Subject: Gripper for our loading cells

We build robot loading cells for machine shops, lease them out and repair them at our own cost. We need about 300 pneumatic parallel two-jaw grippers a year, to carry machined castings of up to 51.5 kg, any way up.

Each jaw travels 20 mm and closes in 0.4 s. At 6 bar it must press with 6,250 N on fingers 50 mm long, and with 4,650 N on fingers of 250 mm. Each jaw must also bear 8,000 N towards the body and, one at a time, moments of 400 Nm about the travel axis, 400 Nm about the depth axis and 250 Nm about the vertical. Jaw position must repeat within 0.05 mm.

Our air varies from 4 to 6.5 bar. If it fails, even for a weekend, the jaws must keep at least 2,000 N of grip between them on 50 mm fingers. Our fingers cradle the part, so that is enough.

The robots leave room for 360 mm along the jaws, 160 mm in depth and 200 mm in height, and for 20 kg. The cells are dry but dusty, at 5 to 60 °C; IP40 will do.

It must fit what we have: M16 bolts on 180 x 96 mm with 22 mm centring sleeves at the base, M12 bolts from above on the same pattern, or M16 bolts 180 mm apart from the front. Fingers take two M16 screws 46 mm apart with 22 mm sleeves. Air fittings are G1/4. We use 4 mm round magnetic switches and M8 inductive ones.

Our fitters must be able to change every seal at a bench with hand tools and no press. We can pay about EUR 4,000 each.

We understand that you mill, turn, grind and weld in house, and buy castings, forgings, mouldings, extrusions, sheet metal, springs, heat treatment and coatings nearby.

# The design

## What the grip asks of the drive

The two jaws need 12,500 N together, over the whole 20 mm, at 6 bar. The part weighs only 505 N, so grip force sizes the drive. The worst load on the guide is the long finger: 4,650 N at 250 mm above the jaw. Holding for a weekend rules out air trapped by a check valve, because it leaks away. Springs must hold, and they then help the air to close.

## Getting 12,500 N into 160 mm of depth

| Drive | At the brief's limits | Result |
|---|---|---|
| One cylinder, two racks and a pinion | Springs give 2,000 N; the other 10,500 N / 0.6 MPa = 17,500 mm², before friction | Largest bore, and teeth that carry 6,250 N |
| A cylinder for each jaw | (6,250 - 1,000) / 0.6 = 8,750 mm², 106 mm round, twice | Fits, but doubles bores and seals and still needs a link to keep the jaws in step |
| One cylinder, wedge with two slanted slides | 13,400 mm² on the rod side | Chosen: one piston, and the wedge keeps the jaws in step |

The wedge's faces lie 30° from the piston's axis, so the piston travels 20 / tan 30° = 34.6 mm. At 45° the force would be 10,090 / tan(45° + 4.6°) = 8,600 N, too little. At 20° the stroke would be 55 mm. The cylinder and the wedge's room would each grow by 20 mm, to about 213 mm in all against the 200 mm allowed.

A round bore of the same area is 134 mm across. With 12.5 mm of wall for the switch slots on both faces, the body would be 159 mm deep. An oval of 130 x 115 mm with 32 mm corners needs 140 mm.

**Closing, at 6 bar and fully closed, where the springs are weakest:**
- Air gives 13,364 mm² x 0.6 = 8,020 N and the springs 2,080 N.
- With a friction of 0.08, each jaw gets 10,090 / (2 tan 34.6°) = 7,320 N.
- For each newton at the finger, the guide's friction takes another 0.08 x 3 x lever / 137.5 mm: 17% with the 96 mm lever of a 50 mm finger, 52% with the 296 mm lever of a 250 mm one. That leaves about 6,300 N at 50 mm and 4,800 N at 250 mm, before the seals' friction.

**Opening, at 4 bar:** 14,071 mm² x 0.4 = 5,630 N against 3,510 N of springs.

## Carrying a 250 mm finger

The wedge pulls 296 mm below the fingertip, so the moment is 4,650 x 0.296 = 1,380 Nm. One rib on each side, 9.5 mm engaged over 137.5 mm, would see 23 MPa at its ends. Three ribs on each side bring that to 7.7 MPa, for the same depth of body. The ribs' flanks slope at 15° and so also guide the jaw sideways.

The jaws are hardened steel in hard-anodised grooves. For repeatability the ground jaws are graded to suit their housing. The jaw is 139.5 mm long and ends flush with the 320 mm head when open.

## Holding on without air

Six springs of 4 mm wire stand round the rod. They give 345 N each when closed and 585 N when open. The shear reaches 875 MPa, so the wire is shot peened. At full stroke 9.4 mm remain to solid.

To save height the springs stand inside the piston. It is a pot with a sealing flange on top, and its skirt hangs into a lower housing. The flange stays in the upper housing, so the seal never crosses the joint.

An oval piston must not turn. Its 0.35 mm gap would close at 0.35 / 33 = 0.6°. Two dowels in the rod's end hold it far closer.

## What each piece is made of

Steel housings would add about 17 kg and miss the 20 kg limit. An M12 bolt at 40 kN presses with 40,000 / 111 mm² = 360 MPa under its head, beyond what 6061 bears, so the housings are 7075. At 300 a year, a casting would need a pattern and still have nearly every face machined. Plate milled all over suits the price better.

| Piece | Material | Process and what it asks |
|---|---|---|
| Main housing | aluminium 7075-T6 | Milled, bores polished, hard anodised; oval corners suit a cutter |
| Spring housing | aluminium 7075-T6 | Milled, hard anodised |
| Piston | aluminium 7075-T6 | Milled in two set-ups, hard anodised |
| Base jaw (2) | alloy steel 42CrMo4 | Milled, induction hardened, ground |
| Wedge hook | tool steel O1 | Milled, turned, hardened, ground; a 3 mm wide relief under the head lets the wheel run out |
| Closing spring (6) | spring steel | Coiled, ends ground, shot peened |
| Centring sleeve (2) | alloy steel 42CrMo4 | Turned, hardened, ground |
| Centre cover | stainless steel 304 | Laser cut, countersunk |
| Switch cam (2) | free-cutting steel 11SMnPb30 | Milled, blackened |
| Cam holder, cam clamp (2 each) | aluminium 6061-T6 | Milled |
| Sensor bracket (2) | acetal (POM) | Milled, bored, then slit |

The 30 mm rod runs straight in a hard-anodised boss 37 mm long. A bronze bush would be kinder to uneven loads, but it adds a piece, a press fit and a finishing cut. The price decides against it.

Seals, magnets, dowels, screws and plugs are bought. NBR suits 5 to 60 °C.

## Air, switches and leads

The right-hand port feeds the room under the piston and opens the jaws; the left-hand one feeds the room above and closes them. Both passages also run to plugged M5 ports in the base, for mounting without hoses. Closing in 0.4 s takes 463 cm³ x 7 / 0.4 s, or 8.1 l/s of free air, through 5 mm passages.

Four magnets on the piston work switches in slots on the front and back. Under each jaw an adjustable steel cam passes an M8 switch. The body holds no cables; switch leads run down grooves in the lower housing.

## Letting the springs out safely

1. The cam sets go into the jaws, and the jaws slide in from the ends.
2. The wedge is lowered from above and draws the jaws in.
3. With the housing turned over, the springs and piston go on.
4. The M16 piston screw engages by 6.5 mm before the springs bear, then draws the piston in over 50 mm.
5. The lower housing, with its seals, sleeves and two plugs in place, follows on four M8 screws, then the cover, the last plug and the brackets.

For service the same long screw lets the springs out fully, so no press is needed.

## Check against the brief

| Target | Verdict |
|---|---|
| 20 mm per jaw | Met: 34.64 mm x tan 30° = 20 mm |
| 6,250 N at 50 mm; 4,650 N at 250 mm | Not shown: about 6,300 and 4,800 N, with almost no margin at 50 mm, where only 30 N at the piston is left for the seals' friction; a larger piston, with hooks to match, must add force, then be tested |
| Closing in 0.4 s | To be tested |
| 51.5 kg | Grip: 12,500 N x 0.1 friction = 1,250 N against 505 N, before cradling; handling in motion to be tested |
| 8,000 N; 400, 400 and 250 Nm | Guide pressure stays below the 7.7 MPa of the long finger; whole jaw to be tested |
| Repeats within 0.05 mm | To be tested |
| 4 to 6.5 bar | Missed at 6.5 bar, where the jaw hooks are too weak, and they still see about 610 MPa at 6 bar; opens at 4 bar with 2,100 N to spare for friction |
| 2,000 N without air | About 2,600 N by the same working; to be tested |
| 360 x 160 x 200 mm | Met: 320 x 140 x 173 mm without air fittings; these must be chosen to fit the 20 mm of depth left, or the base ports used |
| 20 kg | Met: 17.2 kg |
| IP40 | Met: gaps into the wedge's room are 0.5 mm at most, against a 1 mm wire |
| 5 to 60 °C | To be tested |
| Mounts, fingers, fittings, switches | Met as fits: M16 threads on 180 x 96 mm that M12 bolts pass, front holes 180 mm apart, finger threads 46 mm apart, 22 mm seats, G1/4 ports, slots and brackets for both switches; magnetic sensing through the wall to be tested |
| Seals changed without a press | Met: the piston screw still holds by 6.5 mm once the springs' 50 mm is let out |
| EUR 4,000 | Not costed, which hours and quotes must settle before release; plate milling without patterns, no rod bush and a laser-cut cover serve it |

One weak spot I can't accept:
- **Jaw hook:** its root sees an estimated 650 MPa when gripping near open at 6.5 bar, about the yield point of tempered 42CrMo4 in this section, and a hook that breaks drops the casting. Before release, the hooks and the jaw's side walls behind them must grow thick enough to stand fatigue at 6.5 bar, proved by cycling. Where the room comes from has to be worked out. Near open the wedge pulls where the hook tapers to an edge at the jaw's nose, so a thicker hook moves the wedge's slides outward and lengthens the wedge. The side walls are 5.5 mm thick between the ribs and compete for width with the wedge, on its 30 mm rod, and with the M12 screws' bores, 5 mm from the guide's grooves. The model still has the thinner hooks and side walls.

Weak spots that stay open and that I will test:
- **Rod bearing:** if one jaw pushes alone with 6,250 N, the edge pressure is an estimated 52 MPa. If the coating can't bear it, the boss must take a bronze bush.
- **Springs:** they depend on the peening, and a wire must be chosen whose fatigue limit covers 515 to 875 MPa.
- **Thin walls:** 2.5 mm of roof is left between an end spring's seat and the wedge's well, and 1.3 mm of piston behind its seal groove. Their fatigue under air and springs has to be worked out.
- **Top bolts:** their heads press hard on the aluminium; hardened washers in the 20 mm counterbores must spread the load if they sink in.

design.py (build123d, millimetres) builds the pieces and their assembly, and ends with product, the parts list, where each made piece names the folder of its shop programs. Its other words: bodies: what moves as one, the first standing still; joins: how the copies of a body hold; joints: a tree, each at 0 in the pose drawn; stops: copies that meet at the end of a range; loops: pins that close a linkage; springs: their two ends; order: each copy with the way it comes from, and how far; show: about six seconds of the product at work; along: threaded on before the wire is fixed; yearly: how many are made in a year; spec: the ratings, loads, sizes and flows of such a product; aside: pushed off its place meanwhile; drives: what moves each axis; tools: tool points with their payload.

FILE: design.py
"""Pneumatic two-jaw parallel gripper, size 300: oval piston, wedge hook, multi-tooth guide and closing springs."""

from collections import namedtuple
from math import cos, radians, sin, tan

from build123d import *


# ---- Holes and fasteners
Tapped = namedtuple("Tapped", "d pitch core length depth")  # thread length, and depth of the core hole
Screw = namedtuple("Screw", "d length head_d head_h key")
Ring = namedtuple("Ring", "bore cord")
LEAD_IN, SMALL_LEAD_IN, THREAD_LEAD_IN = 0.5, 0.3, 0.2
DRILL_POINT = 140
CLEAR = {3: 3.4, 5: 5.5, 8: 9, 12: 13.5, 16: 17.5}  # ISO 273, medium
COUNTERBORE = {3: 6, 5: 9, 8: 15, 12: 20, 16: 25}
HOUSING_SCREW = Screw(8, 65, 13, 8, 6)
PISTON_SCREW = Screw(16, 65, 24, 10, 24)  # hexagon head; it bites before the springs bear
CAM_SPINDLE = Screw(5, 45, 8.5, 5, 4)
HOLDER_SCREW = Screw(3, 16, 5.5, 3, 2.5)
BRACKET_SCREW = HOLDER_SCREW
CLAMP_SCREW = HOLDER_SCREW._replace(length=10)
COVER_SCREW = Screw(3, 8, 6.72, 1.86, 2)
CAM_LOCK_SCREW = COVER_SCREW._replace(length=12)
PLUG = Screw(5, 5, 5, 0, 2.5)
DOWEL_D, DOWEL_L, DOWEL_TIGHT, DOWEL_FREE = 3, 12, 2.98, 3.03  # ISO 2338, and its two reamed holes

# ---- Motion
JAW_STROKE = 20
WEDGE_ANGLE = 30  # from the piston's axis
PISTON_STROKE = JAW_STROKE / tan(radians(WEDGE_ANGLE))

# ---- Main housing, outside; heights from its feet
HEAD_L, BODY_L, DEPTH = 320, 210, 140
HOUSING_H, HEAD_H = 122, 70
HEAD_Z = HOUSING_H - HEAD_H
BEVEL, CORNER_BEVEL_L = 10, 20
STEP_L, STEP_H = 140, 10
PLATE_SEAT_L, PLATE_SEAT_W, PLATE_SEAT_DEPTH, PLATE_SEAT_X = 44, 13, 0.5, 52  # seat of the type plate

# ---- Mounting: M12 screws from the top, M16 screws from the base or from the front
MOUNT_X, MOUNT_Y = 90, 48
MOUNT_SEAT_Z = 32
CROSS_Z = 46
CROSS_SEAT_DEPTH = 70
SLEEVE_D, SLEEVE_SEAT_DEPTH = 22, 4  # H7 seats for 22 mm centring sleeves, depth
SLEEVE_BORE, SLEEVE_H, SLEEVE_PLAY = 16.5, 7.8, 0.05
END_THREAD = Tapped(5, 0.8, 4.2, 10, 13)  # for a dust cover
END_THREAD_Y, END_THREAD_Z = 48, 76

# ---- Multi-tooth guide
JAW_W = 45
SIDE_GAP = 0.5  # keeps the grooves' edges clear of the unground fillets at the ribs' roots
CHANNEL_W = JAW_W + 2 * SIDE_GAP
CHANNEL_Z = 69
RELIEF_W, RELIEF_DEPTH = 28.5, 1.5  # the switch cams run in a relief at each end of the channel's floor
RELIEF_X, RELIEF_R = 70, 10.5  # its inner end leaves a land under the jaw that shuts the wedge's room
RIB_H, FLANK_ANGLE, GROOVE_FLOOR_W, TOP_RIB_Z = 10, 15, 4.5, 109
RIB_COUNT, RIB_PITCH = 3, 15
FLANK_PLAY = 0.04  # on each flank before anodising; the ground jaws are graded to suit their housing
RIB_ZS = [TOP_RIB_Z - k * RIB_PITCH for k in range(RIB_COUNT)]
FLANK_SLOPE = tan(radians(FLANK_ANGLE))
RIB_TIP_W = GROOVE_FLOOR_W + 2 * (SIDE_GAP * FLANK_SLOPE - FLANK_PLAY)

# ---- Cylinder
BORE_L, BORE_W, BORE_R = 130, 115, 32
SEAL_LEAD_H, SEAL_LEAD_ANGLE = 3, 20  # at the cylinder's mouth and the rod's end
SEAL_LEAD_IN = SEAL_LEAD_H * tan(radians(SEAL_LEAD_ANGLE))
ROOF_Z = 56.5
BOSS_D, BOSS_Z, BOSS_ROOT_R = 42, 24, 1.5  # hard anodised rod bearing, which takes any difference between the jaws' forces
ROD_BORE, ROD_PLAY = 30, 0.07  # before anodising
ROD_SEAL = Ring(30, 3)
ROD_GROOVE_D, ROD_GROOVE_W, ROD_GROOVE_Z = 35, 3.8, 41
WELL_L, WELL_W, WELL_R, WELL_Z = 100, 36, 10.5, 61  # the wedge sinks into this well
SPRING_SEAT_D, SPRING_SEAT_DEPTH = 37.5, 2
JOINT_SCREW_X, JOINT_SCREW_Y = 64, 53
JOINT_THREAD = Tapped(8, 1.25, 6.8, 18, 22)

# ---- Air: port A on the right opens, port B on the left closes
PORT_X, PORT_Z = 53, 30.5
PORT_THREAD = Tapped(13.157, 1.337, 11.8, 10, 13)  # G1/4 to ISO 228-1, for pneumatic fittings
PURGE_Z = 97
PURGE_THREAD = Tapped(5, 0.8, 4.2, 7, 40)  # opens into the middle guide groove
PASSAGE_D, PASSAGE_X, PASSAGE_Y = 5, 56, -59.5
AIR_SLOT_D, AIR_SLOT_H, AIR_SLOT_X, AIR_SLOT_Y = 36, 3, 40, -49.5  # crescent from a passage into its chamber
PASSAGE_TOPS = {PASSAGE_X: PORT_Z, -PASSAGE_X: ROOF_Z + 1}

# ---- C-slots for 4 mm round magnetic switches
RECESS_W, RECESS_DEPTH, RECESS_TOP, RECESS_R, RECESS_FILLET = 12.5, 3.5, 86.5, 4, 1
SLOT_W, SLOT_DEPTH, SLOT_TOP = 3.2, 7.7, 84.5
UNDERCUT_W, UNDERCUT_H = 6, 3.4
SLOT_X = 3.5

# ---- Centre cover
COVER_L, COVER_W, COVER_R, COVER_T = 85, 81, 6, 2.5
COVER_GAP, COVER_SEAT_DEPTH = 0.5, 2
COVER_Z = HOUSING_H - COVER_SEAT_DEPTH
COVER_SCREW_X, COVER_SCREW_Y = 36, 34
COVER_THREAD = Tapped(3, 0.5, 2.5, 6.5, 8)

# ---- Spring housing; heights from its base
BASE_H = 50
STEP_GAP = 0.2  # at each end of the step
FOOT_GAP = 0.05  # under the feet, so that the sealed face closes first
JOINT_Z = BASE_H + STEP_H
LEAD_GROOVE_W, LEAD_GROOVE_DEPTH = 12.5, 7.8
FLOOR_T, FLOOR_ROOT_R, POT_INSET = 7, 3, 1.5
MOUNT_THREAD = Tapped(16, 2, 14, 32, BASE_H)  # an M12 screw passes its core
JOINT_CORD, JOINT_GROOVE_IN, JOINT_GROOVE_OUT, JOINT_GROOVE_DEPTH = 2, 0.8, 3.5, 1.5  # outside the bore's outline
PASSAGE_SEAL, PASSAGE_SEAT_D, PASSAGE_SEAT_DEPTH = Ring(6, 1.5), 9, 1.15
AIR_SLOT_Z = 45
DIRECT_THREAD = Tapped(5, 0.8, 4.2, 7, 28)  # hose-free ports, whose cores overlap the passages' ends
PASSAGE_END_Z = 20
JOINT_SCREW_SEAT = 10

# ---- Piston; heights from its underside
PISTON_H, FLANGE_T, PISTON_GAP, SKIRT_INSET = 63.5, 10, 0.35, 2.5
QUAD_CORD, QUAD_LOBE_R = 3.53, 0.7
QUAD_GROOVE_W, QUAD_GROOVE_INSET, QUAD_GROOVE_Z = 4.4, 2.95, 58.7  # inset from the bore for 16% squeeze
HUB_RECESS_D, HUB_RECESS_Z = 43, 31  # takes the rod bearing when the jaws are open
ROD_SEAT_Z, HUB_GROOVE_Z = 19, 26  # the rod's end is piloted and sealed in the hub
DOWEL_X, DOWEL_PROUD, DOWEL_HOLE_DEPTH = 11.25, 4, 6  # two dowels clock the piston to the wedge
PISTON_SCREW_ROOM, PISTON_SCREW_SEAT = 35, 10.5  # takes a 24 mm socket
SPRING_FLOOR_Z = 3.5
STOP_HUB_D, STOP_HUB_H = 80, 1  # stops on the floor near its walls and lets the air under the skirt
SPRING_END_X, SPRING_SIDE_X, SPRING_SIDE_Y = 42, 24, 34.5
MAGNET_D, MAGNET_H, MAGNET_X, MAGNET_Y = 6, 6, 4, 50
MAGNET_HOLE_D, MAGNET_HOLE_DEPTH, PAD_W = 6.1, 6.3, 9
PAD_TOP = BASE_H + ROOF_Z - FLOOR_T - PISTON_STROKE  # the magnets' pads stop on the roof

# ---- Closing springs: 345 N each with the jaws closed, 585 N open; shear in the peened wire runs from 515 to 875 MPa
SPRING_WIRE, SPRING_D, SPRING_COILS, SPRING_FREE = 4, 36, 11.5, 148
SPRING_Z = FLOOR_T + SPRING_FLOOR_Z
SPRING_FITTED = BASE_H + ROOF_Z + SPRING_SEAT_DEPTH - SPRING_Z

# ---- Wedge hook; its origin is the middle of its top, and slanted faces are measured squarely from there
WEDGE_Z = 134.5  # above the base
WEDGE_L, WEDGE_W, WEDGE_H, WEB_W = 86, 33, 23, 18
CORE_FACE, HOOK_FACE, PUSH_FACE = 2.5, 15, 29
WEDGE_PLAY, WEDGE_CHAMFER, HOOK_ROOT_R = 0.03, 1, 0.5
ROD_END_Z = FLOOR_T + ROD_SEAT_Z
ROD_D, ROD_L = ROD_BORE - ROD_PLAY, WEDGE_Z - WEDGE_H - ROD_END_Z
ROD_THREAD = Tapped(16, 2, 14, 60, 66)  # the screw draws the piston in over the springs' whole preload
CENTRE_HOLE_D, CENTRE_HOLE_DEPTH, CENTRE_HOLE_MOUTH = 2.5, 5, 5  # for the grinder's centre
ROD_RELIEF_D, ROD_RELIEF_W, ROD_RELIEF_RAMP, ROD_RELIEF_R = 29, 3, 1.5, 1  # run-out for the grinding wheel

# ---- Base jaw; its origin is on its underside, on the piston's axis when closed
JAW_Z = BASE_H + CHANNEL_Z + 0.5
JAW_H = BASE_H + HOUSING_H + 1 - JAW_Z
JAW_NOSE_X, JAW_STEP_X, JAW_END_X = 0.5, 43.5, 140
JAW_NOSE_H = BASE_H + COVER_Z - 0.3 - JAW_Z
JAW_RIB_ZS = [BASE_H + z - JAW_Z for z in RIB_ZS]
RIB_LEAD_IN, RIB_ROOT_R = 1, 0.5
FINGER_X, FINGER_PITCH = 62.5, 46
FINGER_THREAD = Tapped(16, 2, 14, 30, 35)
HOOK_BACK, HOOK_SIDE_GAP = 3, 0.5
T_SLOT_R = 1  # in the T-slot's inside corners; the wedge's chamfers clear it
MOUTH_X, MOUTH_DEPTH = 15.5, 4.5  # a step that opens the T-slot wider than the slide's foot
CAM_POCKET_X, CAM_POCKET_W, CAM_POCKET_H, CAM_POCKET_R = 78, 28, 12.5, 6.5

# ---- Switch cams with their holders and clamps; the origins lie on the setting screw's axis
CAM_L, CAM_H, CAM_R, CAM_GAP = 8, 14, 1.5, 0.2
CAM_LEAD = 2  # how far a cam's edge has passed the switch's axis at the end of the stroke
CAM_THREAD = Tapped(5, 0.8, 4.2, CAM_L, CAM_L)
HOLDER_L, HOLDER_H, HOLDER_X, HOLDER_PLAY, HOLDER_CHAMFER = 10, 14.2, 127.5, 0.1, 1
HOLDER_SCREW_Y, HOLDER_SCREW_SEAT = -9, 5.5
HOLDER_THREAD = Tapped(3, 0.5, 2.5, 8.5, 10)
HEEL_W, HEEL_H = 2, 1  # as high as the setting screw's head stands proud
SPINDLE_SEAT = CAM_SPINDLE.head_h - HEEL_H
CAM_CLAMP_T, KEY_HOLE_D, LOCK_SCREW_Y = 6, 5, 7.5
LOCK_THREAD = HOLDER_THREAD._replace(length=HOLDER_L, depth=HOLDER_L)
CAM_W, HOLDER_W = CAM_POCKET_W - 2 * CAM_GAP, CAM_POCKET_W - HOLDER_PLAY
CAM_Z = CAM_POCKET_H - HOLDER_H / 2

# ---- Sensor brackets for M8 inductive switches; the origin is on the switch's axis
SENSOR_D, SENSOR_HOLE_D = 7.9, 8.3  # grips the crests of an M8 x 1 barrel, 7.79 to 7.97
SENSOR_WINDOW_D, SENSOR_STOP_T = 7, 0.6  # a shoulder in the housing stops the barrel 1 under the cam
SENSOR_STOP_Z = CHANNEL_Z - RELIEF_DEPTH - SENSOR_STOP_T
BRACKET_T, BRACKET_W, BRACKET_H, BRACKET_R, BRACKET_SLIT = 16, 28, 20, 1, 1
BRACKET_SCREW_Y, BRACKET_SCREW_Z, BRACKET_SCREW_SEAT = 9, 5, 4.5
BRACKET_THREAD = Tapped(3, 0.5, 2.5, 8.2, 9.5)
CLAMP_THREAD = BRACKET_THREAD._replace(length=BRACKET_T, depth=BRACKET_T)
SENSOR_X, BRACKET_Z = (BODY_L + BRACKET_T) / 2, HEAD_Z - BRACKET_H / 2


# ---- Patterns
def corners(x, y):
    return [(x, y), (-x, y), (-x, -y), (x, -y)]


def pair(x, y):
    return [(x, y), (-x, y)]


MOUNTS = corners(MOUNT_X, MOUNT_Y)
SLEEVES = MOUNTS[::2]
JOINT_SCREWS = corners(JOINT_SCREW_X, JOINT_SCREW_Y)
COVER_SCREWS = corners(COVER_SCREW_X, COVER_SCREW_Y)
SPRINGS = pair(SPRING_END_X, 0) + corners(SPRING_SIDE_X, SPRING_SIDE_Y)
MAGNETS = corners(MAGNET_X, MAGNET_Y)
PASSAGES = pair(PASSAGE_X, PASSAGE_Y)
DIRECT_PORTS = pair(PORT_X, PASSAGE_Y)
DOWELS = pair(DOWEL_X, 0)
FINGER_HOLES = [(FINGER_X, 0), (FINGER_X + FINGER_PITCH, 0)]
BRACKET_SCREWS = [(BRACKET_SCREW_Y, BRACKET_SCREW_Z), (BRACKET_SCREW_Y, -BRACKET_SCREW_Z)]  # y, z
CLAMP_AT = (-BRACKET_SCREW_Y, 0)


# ---- Features
def hole(*steps, lead=0.0, point=False):
    """A stepped hole down from the origin: (diameter, depth) for each step, a lead-in at its mouth, a drill's point at its end."""
    mouth = steps[0][0] / 2
    outline, top = [(0, 0)] + [(mouth + lead, 0)] * bool(lead), lead
    for d, depth in steps:
        if depth > top:
            outline += [(d / 2, -top), (d / 2, -depth)]
            top = depth
    outline.append((0, -top - point * outline[-1][0] / tan(radians(DRILL_POINT / 2))))
    return Solid.revolve(Face(Wire.make_polygon([(r, 0, z) for r, z in outline])), 360, Axis.Z)


def tapped(thread, blind=True):
    return hole((thread.d, thread.length), (thread.core, thread.depth), lead=THREAD_LEAD_IN, point=blind)


def sleeve_seat():
    return hole((SLEEVE_D, SLEEVE_SEAT_DEPTH), lead=SMALL_LEAD_IN)


def sink(cutter, mouths, outward=(0, 0, 1)):
    """Takes the hole out of the piece at each mouth, in a face that looks outward."""
    with Locations(*[Plane(mouth, z_dir=outward) for mouth in mouths]):
        add(cutter, mode=Mode.SUBTRACT)


def level(points, z):
    return [(x, y, z) for x, y in points]


def oval_sizes(grow=0.0):
    """Length, width and corner radius of the cylinder's outline, grown all round."""
    return BORE_L + 2 * grow, BORE_W + 2 * grow, BORE_R + grow


def oval(z, grow=0.0, inner=None):
    with BuildSketch(Plane.XY.offset(z)) as outline:
        RectangleRounded(*oval_sizes(grow))
        if inner is not None:
            RectangleRounded(*oval_sizes(inner), mode=Mode.SUBTRACT)
    return outline.sketch


def teeth(root_y, tip_w, heights):
    """The guide's trapezoidal teeth on both sides, as a section across X."""
    root_w = tip_w + 2 * RIB_H * FLANK_SLOPE
    with BuildSketch(Plane.YZ) as section:
        with Locations(*[(root_y, z) for z in heights]):
            Polygon((0, -root_w / 2), (RIB_H, -tip_w / 2), (RIB_H, tip_w / 2), (0, root_w / 2), align=None)
        mirror(about=Plane.YZ)
    return section.sketch


def slant_x(face, z):
    """Where a slanted face lies at the height z above the wedge's top."""
    return face / cos(radians(WEDGE_ANGLE)) - z * tan(radians(WEDGE_ANGLE))


def slant_band(inner, outer, low, high, plane):
    """The strip between two slanted faces."""
    with BuildSketch(plane) as band:
        Polygon(*[(slant_x(face, z), z) for face, z in ((inner, low), (outer, low), (outer, high), (inner, high))], align=None)
    return band.sketch


def edges_at(part, z):
    return part.edges().filter_by(Plane.XY).filter_by_position(Axis.Z, z - 0.001, z + 0.001)


def switch_slots():
    """What the recess and its two slots take out of the front face."""
    front = Plane.XZ.offset(DEPTH / 2)
    with BuildPart(mode=Mode.PRIVATE) as cutter:
        with BuildSketch(front):
            RectangleRounded(RECESS_W, RECESS_TOP, RECESS_R, align=(Align.CENTER, Align.MIN))
        extrude(amount=-RECESS_DEPTH)
        fillet(cutter.edges().group_by(Axis.Y)[-1], RECESS_FILLET)
        with BuildSketch(front):
            with Locations(*pair(SLOT_X, SLOT_TOP / 2)):
                SlotOverall(SLOT_TOP, SLOT_W, rotation=90)
        extrude(amount=-SLOT_DEPTH)
        with BuildSketch(front.offset(-SLOT_DEPTH)):
            with Locations(*pair(SLOT_X, SLOT_TOP / 2)):
                SlotCenterToCenter(SLOT_TOP - SLOT_W, UNDERCUT_W, rotation=90)
        extrude(amount=UNDERCUT_H)
    return cutter.part


STANDING = (Align.CENTER, Align.CENTER, Align.MIN)
HANGING = (Align.CENTER, Align.CENTER, Align.MAX)
UP, DOWN, FRONT, BACK, RIGHT, LEFT = (0, 0, 1), (0, 0, -1), (0, -1, 0), (0, 1, 0), (1, 0, 0), (-1, 0, 0)


# ---- Made pieces
def make_main_housing():
    slots = switch_slots()
    with BuildPart() as housing:
        # T-shaped body with its bevels, and the gap between its feet
        with Locations((0, 0, HEAD_Z)):
            Box(HEAD_L, DEPTH, HEAD_H, align=STANDING)
        chamfer(edges_at(housing, HOUSING_H).filter_by(Axis.X), BEVEL)
        with BuildSketch(Plane.XY.offset(HEAD_Z)):
            with Locations((HEAD_L / 2, DEPTH / 2)):
                Polygon((0, 0), (-CORNER_BEVEL_L, 0), (0, -BEVEL), align=None)
            mirror(about=Plane.YZ)
            mirror(about=Plane.XZ)
        extrude(amount=HEAD_H, dir=UP, mode=Mode.SUBTRACT)
        Box(BODY_L, DEPTH, HEAD_Z, align=STANDING)
        Box(STEP_L, DEPTH, STEP_H, align=STANDING, mode=Mode.SUBTRACT)

        # Oval cylinder with its lead-in, the rod's boss and the spring seats
        extrude(oval(STEP_H), ROOF_Z - STEP_H, mode=Mode.SUBTRACT)
        joint_face = housing.faces().filter_by(Plane.XY).group_by(Axis.Z)[1][0]
        chamfer(joint_face.inner_wires()[0].edges(), SEAL_LEAD_IN, SEAL_LEAD_H, reference=joint_face)
        with Locations((0, 0, BOSS_Z)):
            Cylinder(BOSS_D / 2, ROOF_Z - BOSS_Z, align=STANDING)
        fillet(edges_at(housing, ROOF_Z).filter_by(GeomType.CIRCLE).sort_by(SortBy.RADIUS)[0], BOSS_ROOT_R)
        sink(hole((SPRING_SEAT_D, SPRING_SEAT_DEPTH)), level(SPRINGS, ROOF_Z), DOWN)

        # Jaw channel with the cams' reliefs, guide grooves and the wedge's well
        with Locations((0, 0, CHANNEL_Z)):
            Box(HEAD_L, CHANNEL_W, HEAD_H, align=STANDING, mode=Mode.SUBTRACT)
        with BuildSketch(Plane.XY.offset(CHANNEL_Z)):
            with Locations(*pair(HEAD_L / 2, 0)):
                RectangleRounded(HEAD_L - 2 * RELIEF_X, RELIEF_W, RELIEF_R)
        extrude(amount=-RELIEF_DEPTH, mode=Mode.SUBTRACT)
        extrude(teeth(CHANNEL_W / 2, GROOVE_FLOOR_W, RIB_ZS), HEAD_L / 2, both=True, mode=Mode.SUBTRACT)
        with BuildSketch(Plane.XY.offset(WELL_Z)):
            RectangleRounded(WELL_L, WELL_W, WELL_R)
        extrude(amount=CHANNEL_Z - WELL_Z, mode=Mode.SUBTRACT)

        # Rod bearing and its seal groove
        sink(hole((ROD_BORE, WELL_Z - BOSS_Z), lead=LEAD_IN), [(0, 0, WELL_Z)])
        with Locations((0, 0, ROD_GROOVE_Z)):
            Cylinder(ROD_GROOVE_D / 2, ROD_GROOVE_W, mode=Mode.SUBTRACT)

        # Seat of the centre cover
        with BuildSketch(Plane.XY.offset(COVER_Z)):
            RectangleRounded(COVER_L + 2 * COVER_GAP, COVER_W + 2 * COVER_GAP, COVER_R + COVER_GAP)
        extrude(amount=COVER_SEAT_DEPTH, mode=Mode.SUBTRACT)
        sink(tapped(COVER_THREAD), level(COVER_SCREWS, COVER_Z))

        # Mounting holes from the top and the front
        sink(hole((COUNTERBORE[12], HOUSING_H - MOUNT_SEAT_Z), (CLEAR[12], HOUSING_H)), level(MOUNTS, HOUSING_H))
        sink(sleeve_seat(), level(SLEEVES, 0), DOWN)
        sink(hole((COUNTERBORE[16], CROSS_SEAT_DEPTH), (CLEAR[16], DEPTH)), level(pair(MOUNT_X, -DEPTH / 2), CROSS_Z), FRONT)
        sink(sleeve_seat(), level(pair(MOUNT_X, DEPTH / 2), CROSS_Z), BACK)
        sink(tapped(JOINT_THREAD), level(JOINT_SCREWS, STEP_H), DOWN)

        # Ports and air passages
        sink(tapped(PORT_THREAD), level(pair(PORT_X, -DEPTH / 2), PORT_Z), FRONT)
        sink(tapped(PURGE_THREAD), [(0, -DEPTH / 2, PURGE_Z)], FRONT)
        for x, top in PASSAGE_TOPS.items():
            sink(hole((PASSAGE_D, top - STEP_H), point=True), [(x, PASSAGE_Y, STEP_H)], DOWN)
        with Locations((-AIR_SLOT_X, AIR_SLOT_Y, ROOF_Z)):
            Cylinder(AIR_SLOT_D / 2, AIR_SLOT_H, align=HANGING, mode=Mode.SUBTRACT)

        # Switch slots and the type plate's seat
        with PolarLocations(0, 2):
            add(slots, mode=Mode.SUBTRACT)
        with BuildSketch(Plane.XZ.offset(DEPTH / 2)):
            with Locations((PLATE_SEAT_X, PURGE_Z)):
                SlotOverall(PLATE_SEAT_L, PLATE_SEAT_W)
        extrude(amount=-PLATE_SEAT_DEPTH, mode=Mode.SUBTRACT)

        # At each end: the inductive switch's hole with its stop, and threads for its bracket and for a dust cover
        sink(hole((SENSOR_HOLE_D, SENSOR_STOP_Z - HEAD_Z), (SENSOR_WINDOW_D, CHANNEL_Z - HEAD_Z)), level(pair(SENSOR_X, 0), HEAD_Z), DOWN)
        for side in (1, -1):
            sink(tapped(BRACKET_THREAD), [(side * BODY_L / 2, y, BRACKET_Z + z) for y, z in BRACKET_SCREWS], (side, 0, 0))
            sink(tapped(END_THREAD), [(side * HEAD_L / 2, y, z) for y, z in pair(END_THREAD_Y, END_THREAD_Z)], (side, 0, 0))
    return housing.part


def make_spring_housing():
    with BuildPart() as housing:
        # Stepped block, with a groove for the switch leads in each long face
        Box(STEP_L - 2 * STEP_GAP, DEPTH, JOINT_Z, align=STANDING)
        chamfer(edges_at(housing, JOINT_Z).filter_by(Axis.Y), SMALL_LEAD_IN)
        Box(BODY_L, DEPTH, BASE_H - FOOT_GAP, align=STANDING)
        with GridLocations(0, DEPTH - LEAD_GROOVE_DEPTH, 1, 2):
            Box(LEAD_GROOVE_W, LEAD_GROOVE_DEPTH, JOINT_Z, align=STANDING, mode=Mode.SUBTRACT)

        # Room for the piston's skirt with a radius round its floor, and the joint seal's groove round it
        extrude(oval(FLOOR_T, -POT_INSET), JOINT_Z, mode=Mode.SUBTRACT)
        fillet(edges_at(housing, FLOOR_T), FLOOR_ROOT_R)
        chamfer(housing.faces().sort_by(Axis.Z)[-1].inner_wires()[0].edges(), LEAD_IN)
        extrude(oval(JOINT_Z, JOINT_GROOVE_OUT, JOINT_GROOVE_IN), -JOINT_GROOVE_DEPTH, mode=Mode.SUBTRACT)

        # Air passages down to the hose-free ports; A opens into the room under the piston
        sink(hole((PASSAGE_SEAT_D, PASSAGE_SEAT_DEPTH), (PASSAGE_D, JOINT_Z - PASSAGE_END_Z), point=True), level(PASSAGES, JOINT_Z))
        sink(tapped(DIRECT_THREAD), level(DIRECT_PORTS, 0), DOWN)
        with Locations((AIR_SLOT_X, AIR_SLOT_Y, AIR_SLOT_Z)):
            Cylinder(AIR_SLOT_D / 2, AIR_SLOT_H, align=STANDING, mode=Mode.SUBTRACT)

        # Mounting threads, sleeve seats on both faces, and the housing screws' holes
        sink(tapped(MOUNT_THREAD), level(MOUNTS, 0), DOWN)
        sink(sleeve_seat(), level(SLEEVES, 0), DOWN)
        sink(sleeve_seat(), level(SLEEVES, BASE_H - FOOT_GAP))
        sink(hole((COUNTERBORE[8], JOINT_SCREW_SEAT), (CLEAR[8], JOINT_Z), lead=LEAD_IN), level(JOINT_SCREWS, 0), DOWN)
    return housing.part


def make_base_jaw():
    length = JAW_END_X - JAW_NOSE_X
    wedge_plane = Plane((0, 0, WEDGE_Z - JAW_Z), x_dir=RIGHT, z_dir=FRONT)
    with BuildPart() as slot:
        # Room for the wedge's slide and its middle block, with rounded corners, and between them for its web
        for inner, outer in ((HOOK_FACE, PUSH_FACE), (-PUSH_FACE, HOOK_BACK)):
            extrude(slant_band(inner, outer, -JAW_H, JAW_H, wedge_plane), WEDGE_W / 2 + HOOK_SIDE_GAP, both=True)
        sides = slot.edges().group_by(Axis.Y)
        fillet((sides[0] + sides[-1]).filter_by(Axis.X, reverse=True), T_SLOT_R)
        extrude(slant_band(HOOK_BACK, HOOK_FACE, -JAW_H, JAW_H, wedge_plane), WEB_W / 2 + HOOK_SIDE_GAP, both=True)
    with BuildPart() as jaw:
        # Ribbed bar, stepped down where it runs under the cover and again at the T-slot's mouth
        with Locations((JAW_NOSE_X + length / 2, 0, 0)):
            Box(length, JAW_W, JAW_H, align=STANDING)
        extrude(Pos(JAW_NOSE_X, 0, 0) * teeth(JAW_W / 2, RIB_TIP_W, JAW_RIB_ZS), length, dir=RIGHT)
        lengthwise = jaw.edges().filter_by(Axis.X).filter_by_position(Axis.Z, 1, JAW_H - 1).group_by(Axis.Y)
        fillet(lengthwise[1] + lengthwise[-2], RIB_ROOT_R)
        upright = jaw.edges().filter_by(Axis.Z).group_by(Axis.Y)
        chamfer(upright[0] + upright[-1], RIB_LEAD_IN)
        with Locations((0, 0, JAW_NOSE_H)):
            Box(2 * JAW_STEP_X, JAW_W, JAW_H, align=STANDING, mode=Mode.SUBTRACT)
            Box(2 * MOUTH_X, JAW_W, MOUTH_DEPTH, align=HANGING, mode=Mode.SUBTRACT)

        # Slanted T-slot
        add(slot.part, mode=Mode.SUBTRACT)

        # Finger threads under their centring seats
        sink(tapped(FINGER_THREAD), level(FINGER_HOLES, JAW_H))
        sink(sleeve_seat(), level(FINGER_HOLES, JAW_H))

        # Pocket for the switch cam, open at the outer end
        with BuildSketch():
            with Locations((JAW_END_X, 0)):
                RectangleRounded(2 * (JAW_END_X - CAM_POCKET_X), CAM_POCKET_W, CAM_POCKET_R)
        extrude(amount=CAM_POCKET_H, mode=Mode.SUBTRACT)
        sink(tapped(HOLDER_THREAD), [(HOLDER_X, HOLDER_SCREW_Y, CAM_POCKET_H)], DOWN)
    return jaw.part


def make_wedge_hook():
    push, hook = PUSH_FACE - WEDGE_PLAY, HOOK_FACE + WEDGE_PLAY
    with BuildPart() as groove:
        extrude(slant_band(CORE_FACE, hook, -2 * WEDGE_H, WEDGE_H, Plane.XZ.offset(WEB_W / 2)), WEDGE_W)
        fillet(groove.edges().group_by(Axis.Y)[-1].filter_by(Axis.X, reverse=True), HOOK_ROOT_R)
    with BuildPart() as wedge:
        # Roof-shaped head with blunt tips
        with BuildSketch(Plane.XZ):
            Trapezoid(2 * slant_x(push, -WEDGE_H), WEDGE_H, 90 - WEDGE_ANGLE, align=(Align.CENTER, Align.MAX))
            Rectangle(WEDGE_L, 2 * WEDGE_H, mode=Mode.INTERSECT)
        extrude(amount=WEDGE_W / 2, both=True)

        # Four grooves for the jaws' hooks leave the web, the two slides and the middle block
        for cutter in (groove.part, groove.part.mirror(Plane.YZ)):
            with PolarLocations(0, 2):
                add(cutter, mode=Mode.SUBTRACT)
        sides = wedge.edges().group_by(Axis.Y)
        chamfer((sides[0] + sides[-1]).filter_by(Axis.X, reverse=True).filter_by(Axis.Z, reverse=True), WEDGE_CHAMFER)

        # Piston rod, with a lead-in for its seal and a relief under the head
        with BuildSketch(Plane.XZ):
            with BuildLine():
                end, neck, relief = -WEDGE_H - ROD_L, ROD_RELIEF_D / 2, -WEDGE_H - ROD_RELIEF_W
                rod = Polyline((neck + ROD_RELIEF_R, -WEDGE_H), (0, -WEDGE_H), (0, end), (ROD_D / 2 - SEAL_LEAD_IN, end), (ROD_D / 2, end + SEAL_LEAD_H),
                               (ROD_D / 2, relief), (neck, relief + ROD_RELIEF_RAMP), (neck, -WEDGE_H - ROD_RELIEF_R))
                RadiusArc(rod @ 1, rod @ 0, ROD_RELIEF_R)
            make_face()
        revolve(axis=Axis.Z)
        sink(tapped(ROD_THREAD), [(0, 0, end)], DOWN)
        sink(hole((DOWEL_FREE, DOWEL_HOLE_DEPTH), lead=SMALL_LEAD_IN, point=True), level(DOWELS, end), DOWN)
        sink(hole((CENTRE_HOLE_D, CENTRE_HOLE_DEPTH), lead=(CENTRE_HOLE_MOUTH - CENTRE_HOLE_D) / 2, point=True), [(0, 0, 0)])
    return wedge.part


def make_piston():
    with BuildPart() as piston:
        # Sealing flange on a deep skirt
        extrude(oval(STOP_HUB_H, -SKIRT_INSET), PISTON_H - FLANGE_T - STOP_HUB_H)
        extrude(oval(PISTON_H, -PISTON_GAP), -FLANGE_T)
        chamfer(edges_at(piston, STOP_HUB_H) + edges_at(piston, PISTON_H), LEAD_IN)
        Cylinder(STOP_HUB_D / 2, STOP_HUB_H, align=STANDING)
        extrude(oval(QUAD_GROOVE_Z, 0, -QUAD_GROOVE_INSET), QUAD_GROOVE_W / 2, both=True, mode=Mode.SUBTRACT)

        # Spring pockets, the rod's seat with its seal groove and dowel holes, and the screw's counterbore
        sink(hole((SPRING_SEAT_D, PISTON_H - SPRING_FLOOR_Z), lead=LEAD_IN), level(SPRINGS, PISTON_H))
        sink(hole((HUB_RECESS_D, PISTON_H - HUB_RECESS_Z), lead=LEAD_IN), [(0, 0, PISTON_H)])
        sink(hole((ROD_BORE, HUB_RECESS_Z - ROD_SEAT_Z), lead=LEAD_IN), [(0, 0, HUB_RECESS_Z)])
        with Locations((0, 0, HUB_GROOVE_Z)):
            Cylinder(ROD_GROOVE_D / 2, ROD_GROOVE_W, mode=Mode.SUBTRACT)
        sink(hole((DOWEL_TIGHT, ROD_SEAT_Z)), level(DOWELS, ROD_SEAT_Z))
        sink(hole((PISTON_SCREW_ROOM, PISTON_SCREW_SEAT), (CLEAR[16], ROD_SEAT_Z), lead=LEAD_IN), [(0, 0, 0)], DOWN)

        # Two pads, each with two magnets
        with BuildSketch(Plane.XY.offset(PISTON_H)):
            with GridLocations(0, 2 * MAGNET_Y, 1, 2):
                SlotCenterToCenter(2 * MAGNET_X, PAD_W)
        extrude(amount=PAD_TOP - PISTON_H)
        sink(hole((MAGNET_HOLE_D, MAGNET_HOLE_DEPTH), lead=SMALL_LEAD_IN), level(MAGNETS, PAD_TOP))
    return piston.part


def make_spring():
    with BuildPart() as spring:
        with BuildSketch():
            Circle(SPRING_D / 2)
            Circle(SPRING_D / 2 - SPRING_WIRE, mode=Mode.SUBTRACT)
        extrude(amount=SPRING_FITTED)
    return spring.part


def make_centring_sleeve():
    with BuildPart() as sleeve:
        Cylinder((SLEEVE_D - SLEEVE_PLAY) / 2, SLEEVE_H, align=STANDING)
        chamfer(sleeve.edges().filter_by(GeomType.CIRCLE), LEAD_IN)
        Hole(SLEEVE_BORE / 2)
    return sleeve.part


def make_centre_cover():
    with BuildPart() as cover:
        with BuildSketch():
            RectangleRounded(COVER_L, COVER_W, COVER_R)
        extrude(amount=COVER_T)
        with Locations(*level(COVER_SCREWS, COVER_T)):
            CounterSinkHole(CLEAR[3] / 2, COVER_SCREW.head_d / 2, counter_sink_angle=90)
    return cover.part


def make_switch_cam():
    with BuildPart() as cam:
        Box(CAM_L, CAM_W, CAM_H)
        fillet(cam.edges().filter_by(Axis.Z), CAM_R)
        sink(tapped(CAM_THREAD, blind=False), [(CAM_L / 2, 0, 0)], RIGHT)
    return cam.part


def make_cam_holder():
    with BuildPart() as holder:
        # Block with a heel for the clamp along one edge of its outer end
        with Locations((HEEL_H / 2, 0, 0)):
            Box(HOLDER_L + HEEL_H, HOLDER_W, HOLDER_H)
        chamfer(holder.edges().filter_by(Axis.X), HOLDER_CHAMFER)
        with Locations(((HOLDER_L + HEEL_H) / 2, -HEEL_W, 0)):
            Box(HEEL_H, HOLDER_W, HOLDER_H, mode=Mode.SUBTRACT)

        # Seat of the setting screw, the lock screw's thread and the fixing screw's hole
        sink(hole((COUNTERBORE[5], SPINDLE_SEAT), (CLEAR[5], HOLDER_L), lead=SMALL_LEAD_IN), [(HOLDER_L / 2, 0, 0)], RIGHT)
        sink(tapped(LOCK_THREAD, blind=False), [(HOLDER_L / 2, LOCK_SCREW_Y, 0)], RIGHT)
        sink(hole((COUNTERBORE[3], HOLDER_SCREW_SEAT), (CLEAR[3], HOLDER_H), lead=SMALL_LEAD_IN), [(0, HOLDER_SCREW_Y, -HOLDER_H / 2)], DOWN)
    return holder.part


def make_cam_clamp():
    """A strap from the holder's heel to the setting screw's head; the key reaches the head through it."""
    with BuildPart() as clamp:
        Box(CAM_CLAMP_T, CAM_W, CAM_H, align=(Align.MIN, Align.CENTER, Align.CENTER))
        fillet(clamp.edges().filter_by(Axis.X), CAM_R)
        with Locations(Plane.YZ.offset(CAM_CLAMP_T)):
            CounterSinkHole(KEY_HOLE_D / 2, KEY_HOLE_D / 2 + SMALL_LEAD_IN, counter_sink_angle=90)
            with Locations((LOCK_SCREW_Y, 0)):
                CounterSinkHole(CLEAR[3] / 2, CAM_LOCK_SCREW.head_d / 2, counter_sink_angle=90)
    return clamp.part


def make_sensor_bracket():
    with BuildPart() as bracket:
        with BuildSketch():
            Rectangle(BRACKET_T, BRACKET_W)
            Circle(SENSOR_D / 2, mode=Mode.SUBTRACT)
            Rectangle(BRACKET_SLIT, BRACKET_W, align=(Align.CENTER, Align.MAX), mode=Mode.SUBTRACT)
        extrude(amount=BRACKET_H / 2, both=True)
        fillet(bracket.edges().filter_by(Axis.X), BRACKET_R)
        seat = (COUNTERBORE[3], BRACKET_SCREW_SEAT)
        sink(hole(seat, (CLEAR[3], BRACKET_T), lead=SMALL_LEAD_IN), [(BRACKET_T / 2, y, z) for y, z in BRACKET_SCREWS], RIGHT)
        # The clamp screw passes the outer leaf and draws in the inner one
        clamp_hole = hole(seat, (CLEAR[3], BRACKET_T / 2), (CLAMP_THREAD.d, BRACKET_T), lead=SMALL_LEAD_IN)
        sink(clamp_hole, [(BRACKET_T / 2, *CLAMP_AT)], RIGHT)
    return bracket.part


# ---- Bought pieces
def hexagon(size, z):
    with BuildSketch(Plane.XY.offset(z)) as flats:
        RegularPolygon(size.key / 2, 6, major_radius=False)
    return flats.sketch


def make_screw(size, countersunk=False):
    """A socket screw: ISO 4762, ISO 10642 or, without a head, ISO 4026."""
    with BuildPart() as screw:
        Cylinder(size.d / 2, size.length, align=HANGING)
        chamfer(edges_at(screw, -size.length), min(0.12 * size.d, 0.6))
        top = 0 if countersunk else size.head_h
        if countersunk:
            Cone(size.d / 2, size.head_d / 2, size.head_h, align=HANGING)
        elif top:
            Cylinder(size.head_d / 2, top, align=STANDING)
            chamfer(edges_at(screw, top), size.d / 10)
        extrude(hexagon(size, top), -size.d / 2, mode=Mode.SUBTRACT)
    return screw.part


def make_hexagon_screw(size):
    """ISO 4017, threaded up to its head."""
    with BuildPart() as screw:
        Cylinder(size.d / 2, size.length, align=HANGING)
        chamfer(edges_at(screw, -size.length), LEAD_IN)
        extrude(hexagon(size, 0), size.head_h)
    return screw.part


def make_dowel():
    with BuildPart() as dowel:
        Cylinder(DOWEL_D / 2, DOWEL_L, align=STANDING)
        chamfer(dowel.edges().filter_by(GeomType.CIRCLE), SMALL_LEAD_IN)
    return dowel.part


def make_o_ring(size):
    with BuildPart() as ring:
        Torus((size.bore + size.cord) / 2, size.cord / 2)
    return ring.part


def make_rod_seal():
    # Drawn with its free section, midway between the rod and the groove's floor, which squeeze it 15%
    with BuildPart() as ring:
        Torus((ROD_D + ROD_GROOVE_D) / 4, ROD_SEAL.cord / 2)
    return ring.part


def make_joint_seal():
    grow = (JOINT_GROOVE_IN + JOINT_GROOVE_OUT) / 2
    with BuildPart() as seal:
        with BuildSketch(Plane.XZ) as cord:
            with Locations((BORE_L / 2 + grow, 0)):
                Circle(JOINT_CORD / 2)
        sweep(cord.sketch, oval(0, grow).wire())
    return seal.part


def make_piston_seal():
    # Squeezed 16% in all; the outer lips are drawn flattened on the cylinder's wall, the inner ones free
    grow, lobes = -QUAD_GROOVE_INSET / 2, QUAD_CORD - 2 * QUAD_LOBE_R
    with BuildPart() as seal:
        with BuildSketch(Plane.XZ) as cord:
            with Locations((BORE_L / 2 + grow, 0)):
                Rectangle(lobes + QUAD_LOBE_R, lobes + QUAD_LOBE_R)
                with GridLocations(lobes, lobes, 2, 2):
                    Circle(QUAD_LOBE_R)
            Rectangle(BORE_L, 2 * QUAD_CORD, mode=Mode.INTERSECT)
        sweep(cord.sketch, oval(0, grow).wire())
    return seal.part


def make_magnet():
    with BuildPart() as magnet:
        Cylinder(MAGNET_D / 2, MAGNET_H, align=STANDING)
        chamfer(magnet.edges().filter_by(GeomType.CIRCLE), 0.15)
    return magnet.part

if __name__ == "__main__":
    jaw, cam, holder, bracket = make_base_jaw(), make_switch_cam(), make_cam_holder(), make_sensor_bracket()
    spring, sleeve, magnet = make_spring(), make_centring_sleeve(), make_magnet()
    passage_seal, rod_seal, dowel = make_o_ring(PASSAGE_SEAL), make_rod_seal(), make_dowel()
    housing_screw, holder_screw, bracket_screw = make_screw(HOUSING_SCREW), make_screw(HOLDER_SCREW), make_screw(BRACKET_SCREW)
    cam_clamp, spindle, lock_screw = make_cam_clamp(), make_screw(CAM_SPINDLE), make_screw(CAM_LOCK_SCREW, countersunk=True)
    cover_screw, clamp_screw, plug = make_screw(COVER_SCREW, countersunk=True), make_screw(CLAMP_SCREW), make_screw(PLUG)

    on_housing, on_piston, head_outward = Pos(0, 0, BASE_H), Pos(0, 0, FLOOR_T), Rot(0, 90, 0)
    on_jaws = [Location((0, 0, JAW_Z), (0, 0, turn)) for turn in (0, 180)]
    on_holders = [place * Pos(HOLDER_X, 0, CAM_Z) for place in on_jaws]
    on_brackets = [on_housing * Location((x, 0, BRACKET_Z), (0, turn, 0)) for x, turn in ((SENSOR_X, 0), (-SENSOR_X, 180))]
    on_clamps = [place * Pos(HOLDER_L / 2 + HEEL_H, 0, 0) for place in on_holders]
    cam_offset, bracket_seat = CAM_L / 2 - CAM_LEAD, BRACKET_T / 2 - BRACKET_SCREW_SEAT
    cam_xs = (SENSOR_X - JAW_STROKE - cam_offset, SENSOR_X + cam_offset)  # the right cam signals open, the left one closed

    assembly = Compound(children=[
        on_housing * make_main_housing(),  # Main housing-1
        Location() * make_spring_housing(),  # Spring housing-1
        *[place * jaw for place in on_jaws],  # Base jaw
        Pos(0, 0, WEDGE_Z) * make_wedge_hook(),  # Wedge hook-1
        on_piston * make_piston(),  # Piston-1
        *[Pos(x, y, SPRING_Z) * spring for x, y in SPRINGS],  # Closing spring
        *[Pos(x, y, BASE_H - FOOT_GAP - SLEEVE_SEAT_DEPTH) * sleeve for x, y in SLEEVES],  # Centring sleeve
        on_housing * Pos(0, 0, COVER_Z) * make_centre_cover(),  # Centre cover-1
        *[place * Pos(x, 0, CAM_Z) * cam for place, x in zip(on_jaws, cam_xs)],  # Switch cam
        *[place * holder for place in on_holders],  # Cam holder
        *[place * cam_clamp for place in on_clamps],  # Cam clamp
        *[place * bracket for place in on_brackets],  # Sensor bracket
        on_piston * Pos(0, 0, QUAD_GROOVE_Z) * make_piston_seal(),  # Piston seal-1
        on_housing * Pos(0, 0, ROD_GROOVE_Z) * rod_seal,  # Rod seal-1
        on_piston * Pos(0, 0, HUB_GROOVE_Z) * rod_seal,  # Rod seal-2
        Pos(0, 0, JOINT_Z - JOINT_GROOVE_DEPTH / 2) * make_joint_seal(),  # Joint seal-1
        *[Pos(x, y, JOINT_Z - PASSAGE_SEAT_DEPTH / 2) * passage_seal for x, y in PASSAGES],  # Passage seal
        *[on_piston * Pos(x, y, ROD_SEAT_Z + DOWEL_PROUD - DOWEL_L) * dowel for x, y in DOWELS],  # Piston dowel
        *[on_piston * Pos(x, y, PAD_TOP - MAGNET_HOLE_DEPTH) * magnet for x, y in MAGNETS],  # Magnet
        on_piston * Location((0, 0, PISTON_SCREW_SEAT), (180, 0, 0)) * make_hexagon_screw(PISTON_SCREW),  # Piston screw-1
        *[Location((x, y, JOINT_SCREW_SEAT), (180, 0, 0)) * housing_screw for x, y in JOINT_SCREWS],  # Housing screw
        *[on_housing * Pos(x, y, COVER_Z + COVER_T) * cover_screw for x, y in COVER_SCREWS],  # Cover screw
        *[place * Pos(HOLDER_L / 2 - SPINDLE_SEAT, 0, 0) * head_outward * spindle for place in on_holders],  # Cam setting screw
        *[place * Pos(CAM_CLAMP_T, LOCK_SCREW_Y, 0) * head_outward * lock_screw for place in on_clamps],  # Cam lock screw
        *[place * Location((0, HOLDER_SCREW_Y, HOLDER_SCREW_SEAT - HOLDER_H / 2), (180, 0, 0)) * holder_screw for place in on_holders],  # Holder screw
        *[place * Pos(bracket_seat, y, z) * head_outward * bracket_screw for place in on_brackets for y, z in BRACKET_SCREWS],  # Bracket screw
        *[place * Pos(bracket_seat, *CLAMP_AT) * head_outward * clamp_screw for place in on_brackets],  # Clamp screw
        *[Location((x, y, 0), (180, 0, 0)) * plug for x, y in DIRECT_PORTS],  # Port plug
        on_housing * Location((0, -DEPTH / 2, PURGE_Z), (90, 0, 0)) * plug,  # Port plug-3
    ])


def copies(name, count):
    return [f"{name}-{k + 1}" for k in range(count)]


def jaw_set(k):
    return [f"{name}-{k}" for name in ("Base jaw", "Switch cam", "Cam holder", "Cam clamp", "Cam setting screw", "Cam lock screw", "Holder screw")]


def jaw_steps(k, outward, inward):
    """A cam set is built, screwed into its jaw, and the jaw slid into the guide."""
    return [
        {"group": f"cam set {k}", "steps": [
            {"put": [f"Cam holder-{k}"]},
            {"put": [f"Cam setting screw-{k}"], "from": outward, "travel": 55},
            {"put": [f"Switch cam-{k}"], "from": inward, "travel": 45},
            {"put": [f"Cam clamp-{k}"], "from": outward, "travel": 10},
            {"put": [f"Cam lock screw-{k}"], "from": outward, "travel": 20}]},
        {"group": f"jaw {k}", "steps": [
            {"put": [f"Base jaw-{k}"]},
            {"put": [f"@cam set {k}"], "from": DOWN, "travel": 20},
            {"put": [f"Holder screw-{k}"], "from": DOWN, "travel": 25}]},
        {"put": [f"@jaw {k}"], "from": outward, "travel": 170}]


def cap_screw(size):
    return {"bought": f"ISO4762 M{size.d}x{size.length}"}


def flat_screw(size):
    return {"bought": f"ISO10642 M{size.d}x{size.length}"}


def fully_threaded(size, grams):
    return {"bought": f"fully threaded socket cap screw M{size.d} x {size.length}", "material": "steel", "finish": "zinc steel", "grams": grams,
            "threads": [{"male": True, "d": size.d, "pitch": CAM_THREAD.pitch, "from": [0, 0, 0], "to": [0, 0, -size.length]}]}


def o_ring(size):
    return {"bought": f"ORING {size.bore}x{size.cord}", "material": "rubber NBR", "finish": "black rubber"}


# At 6 bar the rod side gives 8,020 N, and the springs 2,080 N closed to 3,510 N open; the peak is at 6.5 bar, open.
PISTON_FORCE, PISTON_PEAK, JAW_FORCE, PAYLOAD_KG, CLOSING_TIME = 10090, 12200, 6250, 51.5, 0.4
FINGERS = {50: JAW_FORCE, 250: 4650}  # rated force of one jaw by finger length
JAW_TOP = JAW_Z + JAW_H
GRIP_X = FINGER_X + FINGER_PITCH / 2
SLIDE_Z = (JAW_Z + WEDGE_Z) / 2
SLIDE_X = slant_x((HOOK_FACE + PUSH_FACE) / 2, SLIDE_Z - WEDGE_Z)
HARD_ANODISED = "#b3b194 anodised aluminium"
SIDES = (("right jaw", "Base jaw-1", 1), ("left jaw", "Base jaw-2", -1))

product = {
    "name": "Pneumatic two-jaw parallel gripper, size 300, with closing springs",
    "yearly": 300,
    "pieces": {
        "Main housing": {"folder": "main_housing", "material": "aluminium 7075-T6", "finish": HARD_ANODISED},
        "Spring housing": {"folder": "spring_housing", "material": "aluminium 7075-T6", "finish": HARD_ANODISED},
        "Base jaw": {"folder": "base_jaw", "material": "alloy steel 42CrMo4", "finish": "#8c8f9a steel"},
        "Wedge hook": {"folder": "wedge_hook", "material": "tool steel O1", "finish": "steel"},
        "Piston": {"folder": "piston", "material": "aluminium 7075-T6", "finish": HARD_ANODISED},
        "Closing spring": {"folder": "closing_spring", "material": "spring steel", "finish": "dark grey steel"},
        "Centring sleeve": {"folder": "centring_sleeve", "material": "alloy steel 42CrMo4", "finish": "steel"},
        "Centre cover": {"folder": "centre_cover", "material": "stainless steel 304", "finish": "#dadad8 stainless steel"},
        "Switch cam": {"folder": "switch_cam", "material": "free-cutting steel 11SMnPb30", "finish": "blackened steel"},
        "Cam holder": {"folder": "cam_holder", "material": "aluminium 6061-T6", "finish": "aluminium"},
        "Sensor bracket": {"folder": "sensor_bracket", "material": "acetal (POM)", "finish": "black plastic"},
        "Cam clamp": {"folder": "cam_clamp", "material": "aluminium 6061-T6", "finish": "aluminium"},
        "Piston seal": {"bought": "quad ring 129.77 x 3.53 NBR 70", "material": "rubber NBR", "finish": "black rubber", "grams": 5},
        "Rod seal": o_ring(ROD_SEAL),
        "Joint seal": {"bought": "O-ring 142 x 2 NBR 70", "material": "rubber NBR", "finish": "black rubber", "grams": 1.8},
        "Passage seal": o_ring(PASSAGE_SEAL),
        "Piston dowel": {"bought": f"ISO2338 {DOWEL_D}x{DOWEL_L}"},
        "Magnet": {"bought": f"MAGNET {MAGNET_D}x{MAGNET_H}"},
        # The piston screw is class 10.9 and tightened to 100 Nm, the housing screws class 12.9 and tightened to 22 Nm
        "Piston screw": {"bought": f"ISO4017 M{PISTON_SCREW.d}x{PISTON_SCREW.length}"},
        "Housing screw": cap_screw(HOUSING_SCREW),
        "Cover screw": {**flat_screw(COVER_SCREW), "finish": "stainless steel"},
        "Cam setting screw": fully_threaded(CAM_SPINDLE, 7.5),
        "Cam lock screw": flat_screw(CAM_LOCK_SCREW),
        "Holder screw": cap_screw(HOLDER_SCREW),
        "Bracket screw": cap_screw(BRACKET_SCREW),
        "Clamp screw": cap_screw(CLAMP_SCREW),
        "Port plug": {"bought": f"ISO4026 M{PLUG.d}x{PLUG.length}", "finish": "zinc steel"},
    },
    "bodies": {
        "housing": ["Main housing-1", "Spring housing-1"],
        "piston": ["Piston-1", "Wedge hook-1", "Piston screw-1", "Piston seal-1", "Rod seal-2", *copies("Piston dowel", 2), *copies("Magnet", 4)],
        "right jaw": jaw_set(1),
        "left jaw": jaw_set(2),
    },
    "joins": [[name, "Piston-1", "glue"] for name in copies("Magnet", 4)] + [[name, "Piston-1", "press"] for name in copies("Piston dowel", 2)],
    "joints": [
        {"name": "piston", "type": "slide", "on": "housing", "moves": "piston", "at": [0, 0, BASE_H + ROOF_Z], "axis": UP, "range": [0, PISTON_STROKE]},
        *[{"name": body, "type": "slide", "on": "housing", "moves": body, "at": [side * GRIP_X, 0, BASE_H + RIB_ZS[1]], "axis": [side, 0, 0], "range": [0, JAW_STROKE]}
          for body, _, side in SIDES],
    ],
    "loops": [{"between": [body, "piston"], "type": "slot", "at": [side * SLIDE_X, 0, SLIDE_Z], "axis": BACK,
               "along": [-side * sin(radians(WEDGE_ANGLE)), 0, cos(radians(WEDGE_ANGLE))]} for body, _, side in SIDES],
    "stops": [
        {"joint": "piston", "at": 0, "between": ["Piston-1", "Spring housing-1"]},
        {"joint": "piston", "at": PISTON_STROKE, "between": ["Piston-1", "Main housing-1"]},
    ],
    "springs": [{"copy": name, "from": ["piston", [x, y, SPRING_Z]], "to": ["housing", [x, y, SPRING_Z + SPRING_FITTED]]}
                for name, (x, y) in zip(copies("Closing spring", len(SPRINGS)), SPRINGS)],
    # Supply: air at 4 to 6.5 bar from the user's 5/2 valve. The gripper holds no board or cable; its switches are accessories.
    "drives": [{"joint": "piston", "by": ["Main housing-1", "Piston-1"], "rated": PISTON_FORCE, "peak": PISTON_PEAK, "speed": round(PISTON_STROKE / CLOSING_TIME)}],
    "tools": [{"on": name, "at": [side * GRIP_X, 0, JAW_TOP], "payload_kg": PAYLOAD_KG / 2} for _, name, side in SIDES],
    "order": [
        {"put": ["Main housing-1"]},
        {"put": ["Rod seal-1"], "from": DOWN, "travel": 60},
        *jaw_steps(1, RIGHT, LEFT),
        *jaw_steps(2, LEFT, RIGHT),
        {"put": ["Wedge hook-1"], "from": UP, "travel": 150,
         "aside": {name: [side * WEDGE_L / 2, 0, 0] for k, side in ((1, 1), (2, -1)) for name in jaw_set(k)}},
        {"group": "piston", "steps": [
            {"put": ["Piston-1"]},
            {"put": copies("Magnet", 4), "from": UP, "travel": 15},
            {"put": ["Piston seal-1"], "from": UP, "travel": 15},
            {"put": copies("Piston dowel", 2), "from": DOWN, "travel": 30},
            {"put": ["Rod seal-2"], "from": UP, "travel": 50}]},
        # With the housing upside down and the jaws held shut, the springs are stood in their seats and the piston is set on them
        {"put": copies("Closing spring", len(SPRINGS)), "from": DOWN, "travel": 70},
        {"put": ["@piston"], "from": DOWN, "travel": 70},
        # The screw bites three turns with the springs still free; it draws the piston in, and lets it out again at service
        {"put": ["Piston screw-1"], "from": DOWN, "travel": 80},
        {"group": "spring housing", "steps": [
            {"put": ["Spring housing-1"]},
            {"put": ["Joint seal-1", *copies("Passage seal", 2), *copies("Centring sleeve", 2)], "from": UP, "travel": 20},
            {"put": copies("Port plug", 2), "from": DOWN, "travel": 10}]},
        {"put": ["@spring housing"], "from": DOWN, "travel": 60},
        {"put": copies("Housing screw", 4), "from": DOWN, "travel": 80},
        {"put": ["Centre cover-1"], "from": UP, "travel": 10},
        {"put": copies("Cover screw", 4), "from": UP, "travel": 15},
        {"put": ["Port plug-3"], "from": FRONT, "travel": 10},
        {"put": ["Sensor bracket-1"], "from": RIGHT, "travel": 60},
        {"put": ["Bracket screw-1", "Bracket screw-2", "Clamp screw-1"], "from": RIGHT, "travel": 70},
        {"put": ["Sensor bracket-2"], "from": LEFT, "travel": 60},
        {"put": ["Bracket screw-3", "Bracket screw-4", "Clamp screw-2"], "from": LEFT, "travel": 70},
    ],
    "show": [
        {"move": {"piston": PISTON_STROKE}, "seconds": 1.2},
        {"move": {"piston": PISTON_STROKE / 2}, "seconds": 0.6},
        {"move": {"piston": PISTON_STROKE / 2}, "seconds": 0.8},
        {"move": {"piston": PISTON_STROKE}, "seconds": 0.6},
        {"move": {"piston": 0}, "seconds": 1.2},
        {"move": {"piston": PISTON_STROKE}, "seconds": 0.7},
        {"move": {"piston": 0}, "seconds": CLOSING_TIME},
    ],
    "spec": {
        "size": [HEAD_L, DEPTH, JAW_TOP],  # the jaws stand 1 above the 172 high body
        "grams": 17200,
        "ip": 40,
        "mates": [["Main housing-1", "G1/4"], ["Spring housing-1", "M16"], ["Base jaw-1", "M16"], ["Base jaw-2", "M16"]],
        "work": [{"drive": "piston", "by": "fluid", "out": body, "travel": JAW_STROKE, "newtons": JAW_FORCE, "rated": PISTON_FORCE} for body, _, _ in SIDES],
        "loads": [
            *[{"on": name, "newtons": force, "way": [side, 0, 0], "at": [side * GRIP_X, 0, JAW_TOP + finger]}
              for _, name, side in SIDES for finger, force in FINGERS.items()],
            {"on": "Base jaw-1", "newtons": 8000, "way": DOWN, "at": [GRIP_X, 0, JAW_TOP]},
            {"in": "Main housing-1", "bar": 6.5},
            {"in": "Spring housing-1", "bar": 6.5},
        ],
        "flows": [
            {"of": "air", "bar": 6, "in": [PORT_X, 3 - DEPTH / 2, BASE_H + PORT_Z], "out": [SPRING_END_X, 0, FLOOR_T + STOP_HUB_H / 2]},
            {"of": "air", "bar": 6, "in": [-PORT_X, 3 - DEPTH / 2, BASE_H + PORT_Z], "out": [0, -SPRING_SIDE_Y, BASE_H + PORT_Z]},
        ],
    },
}
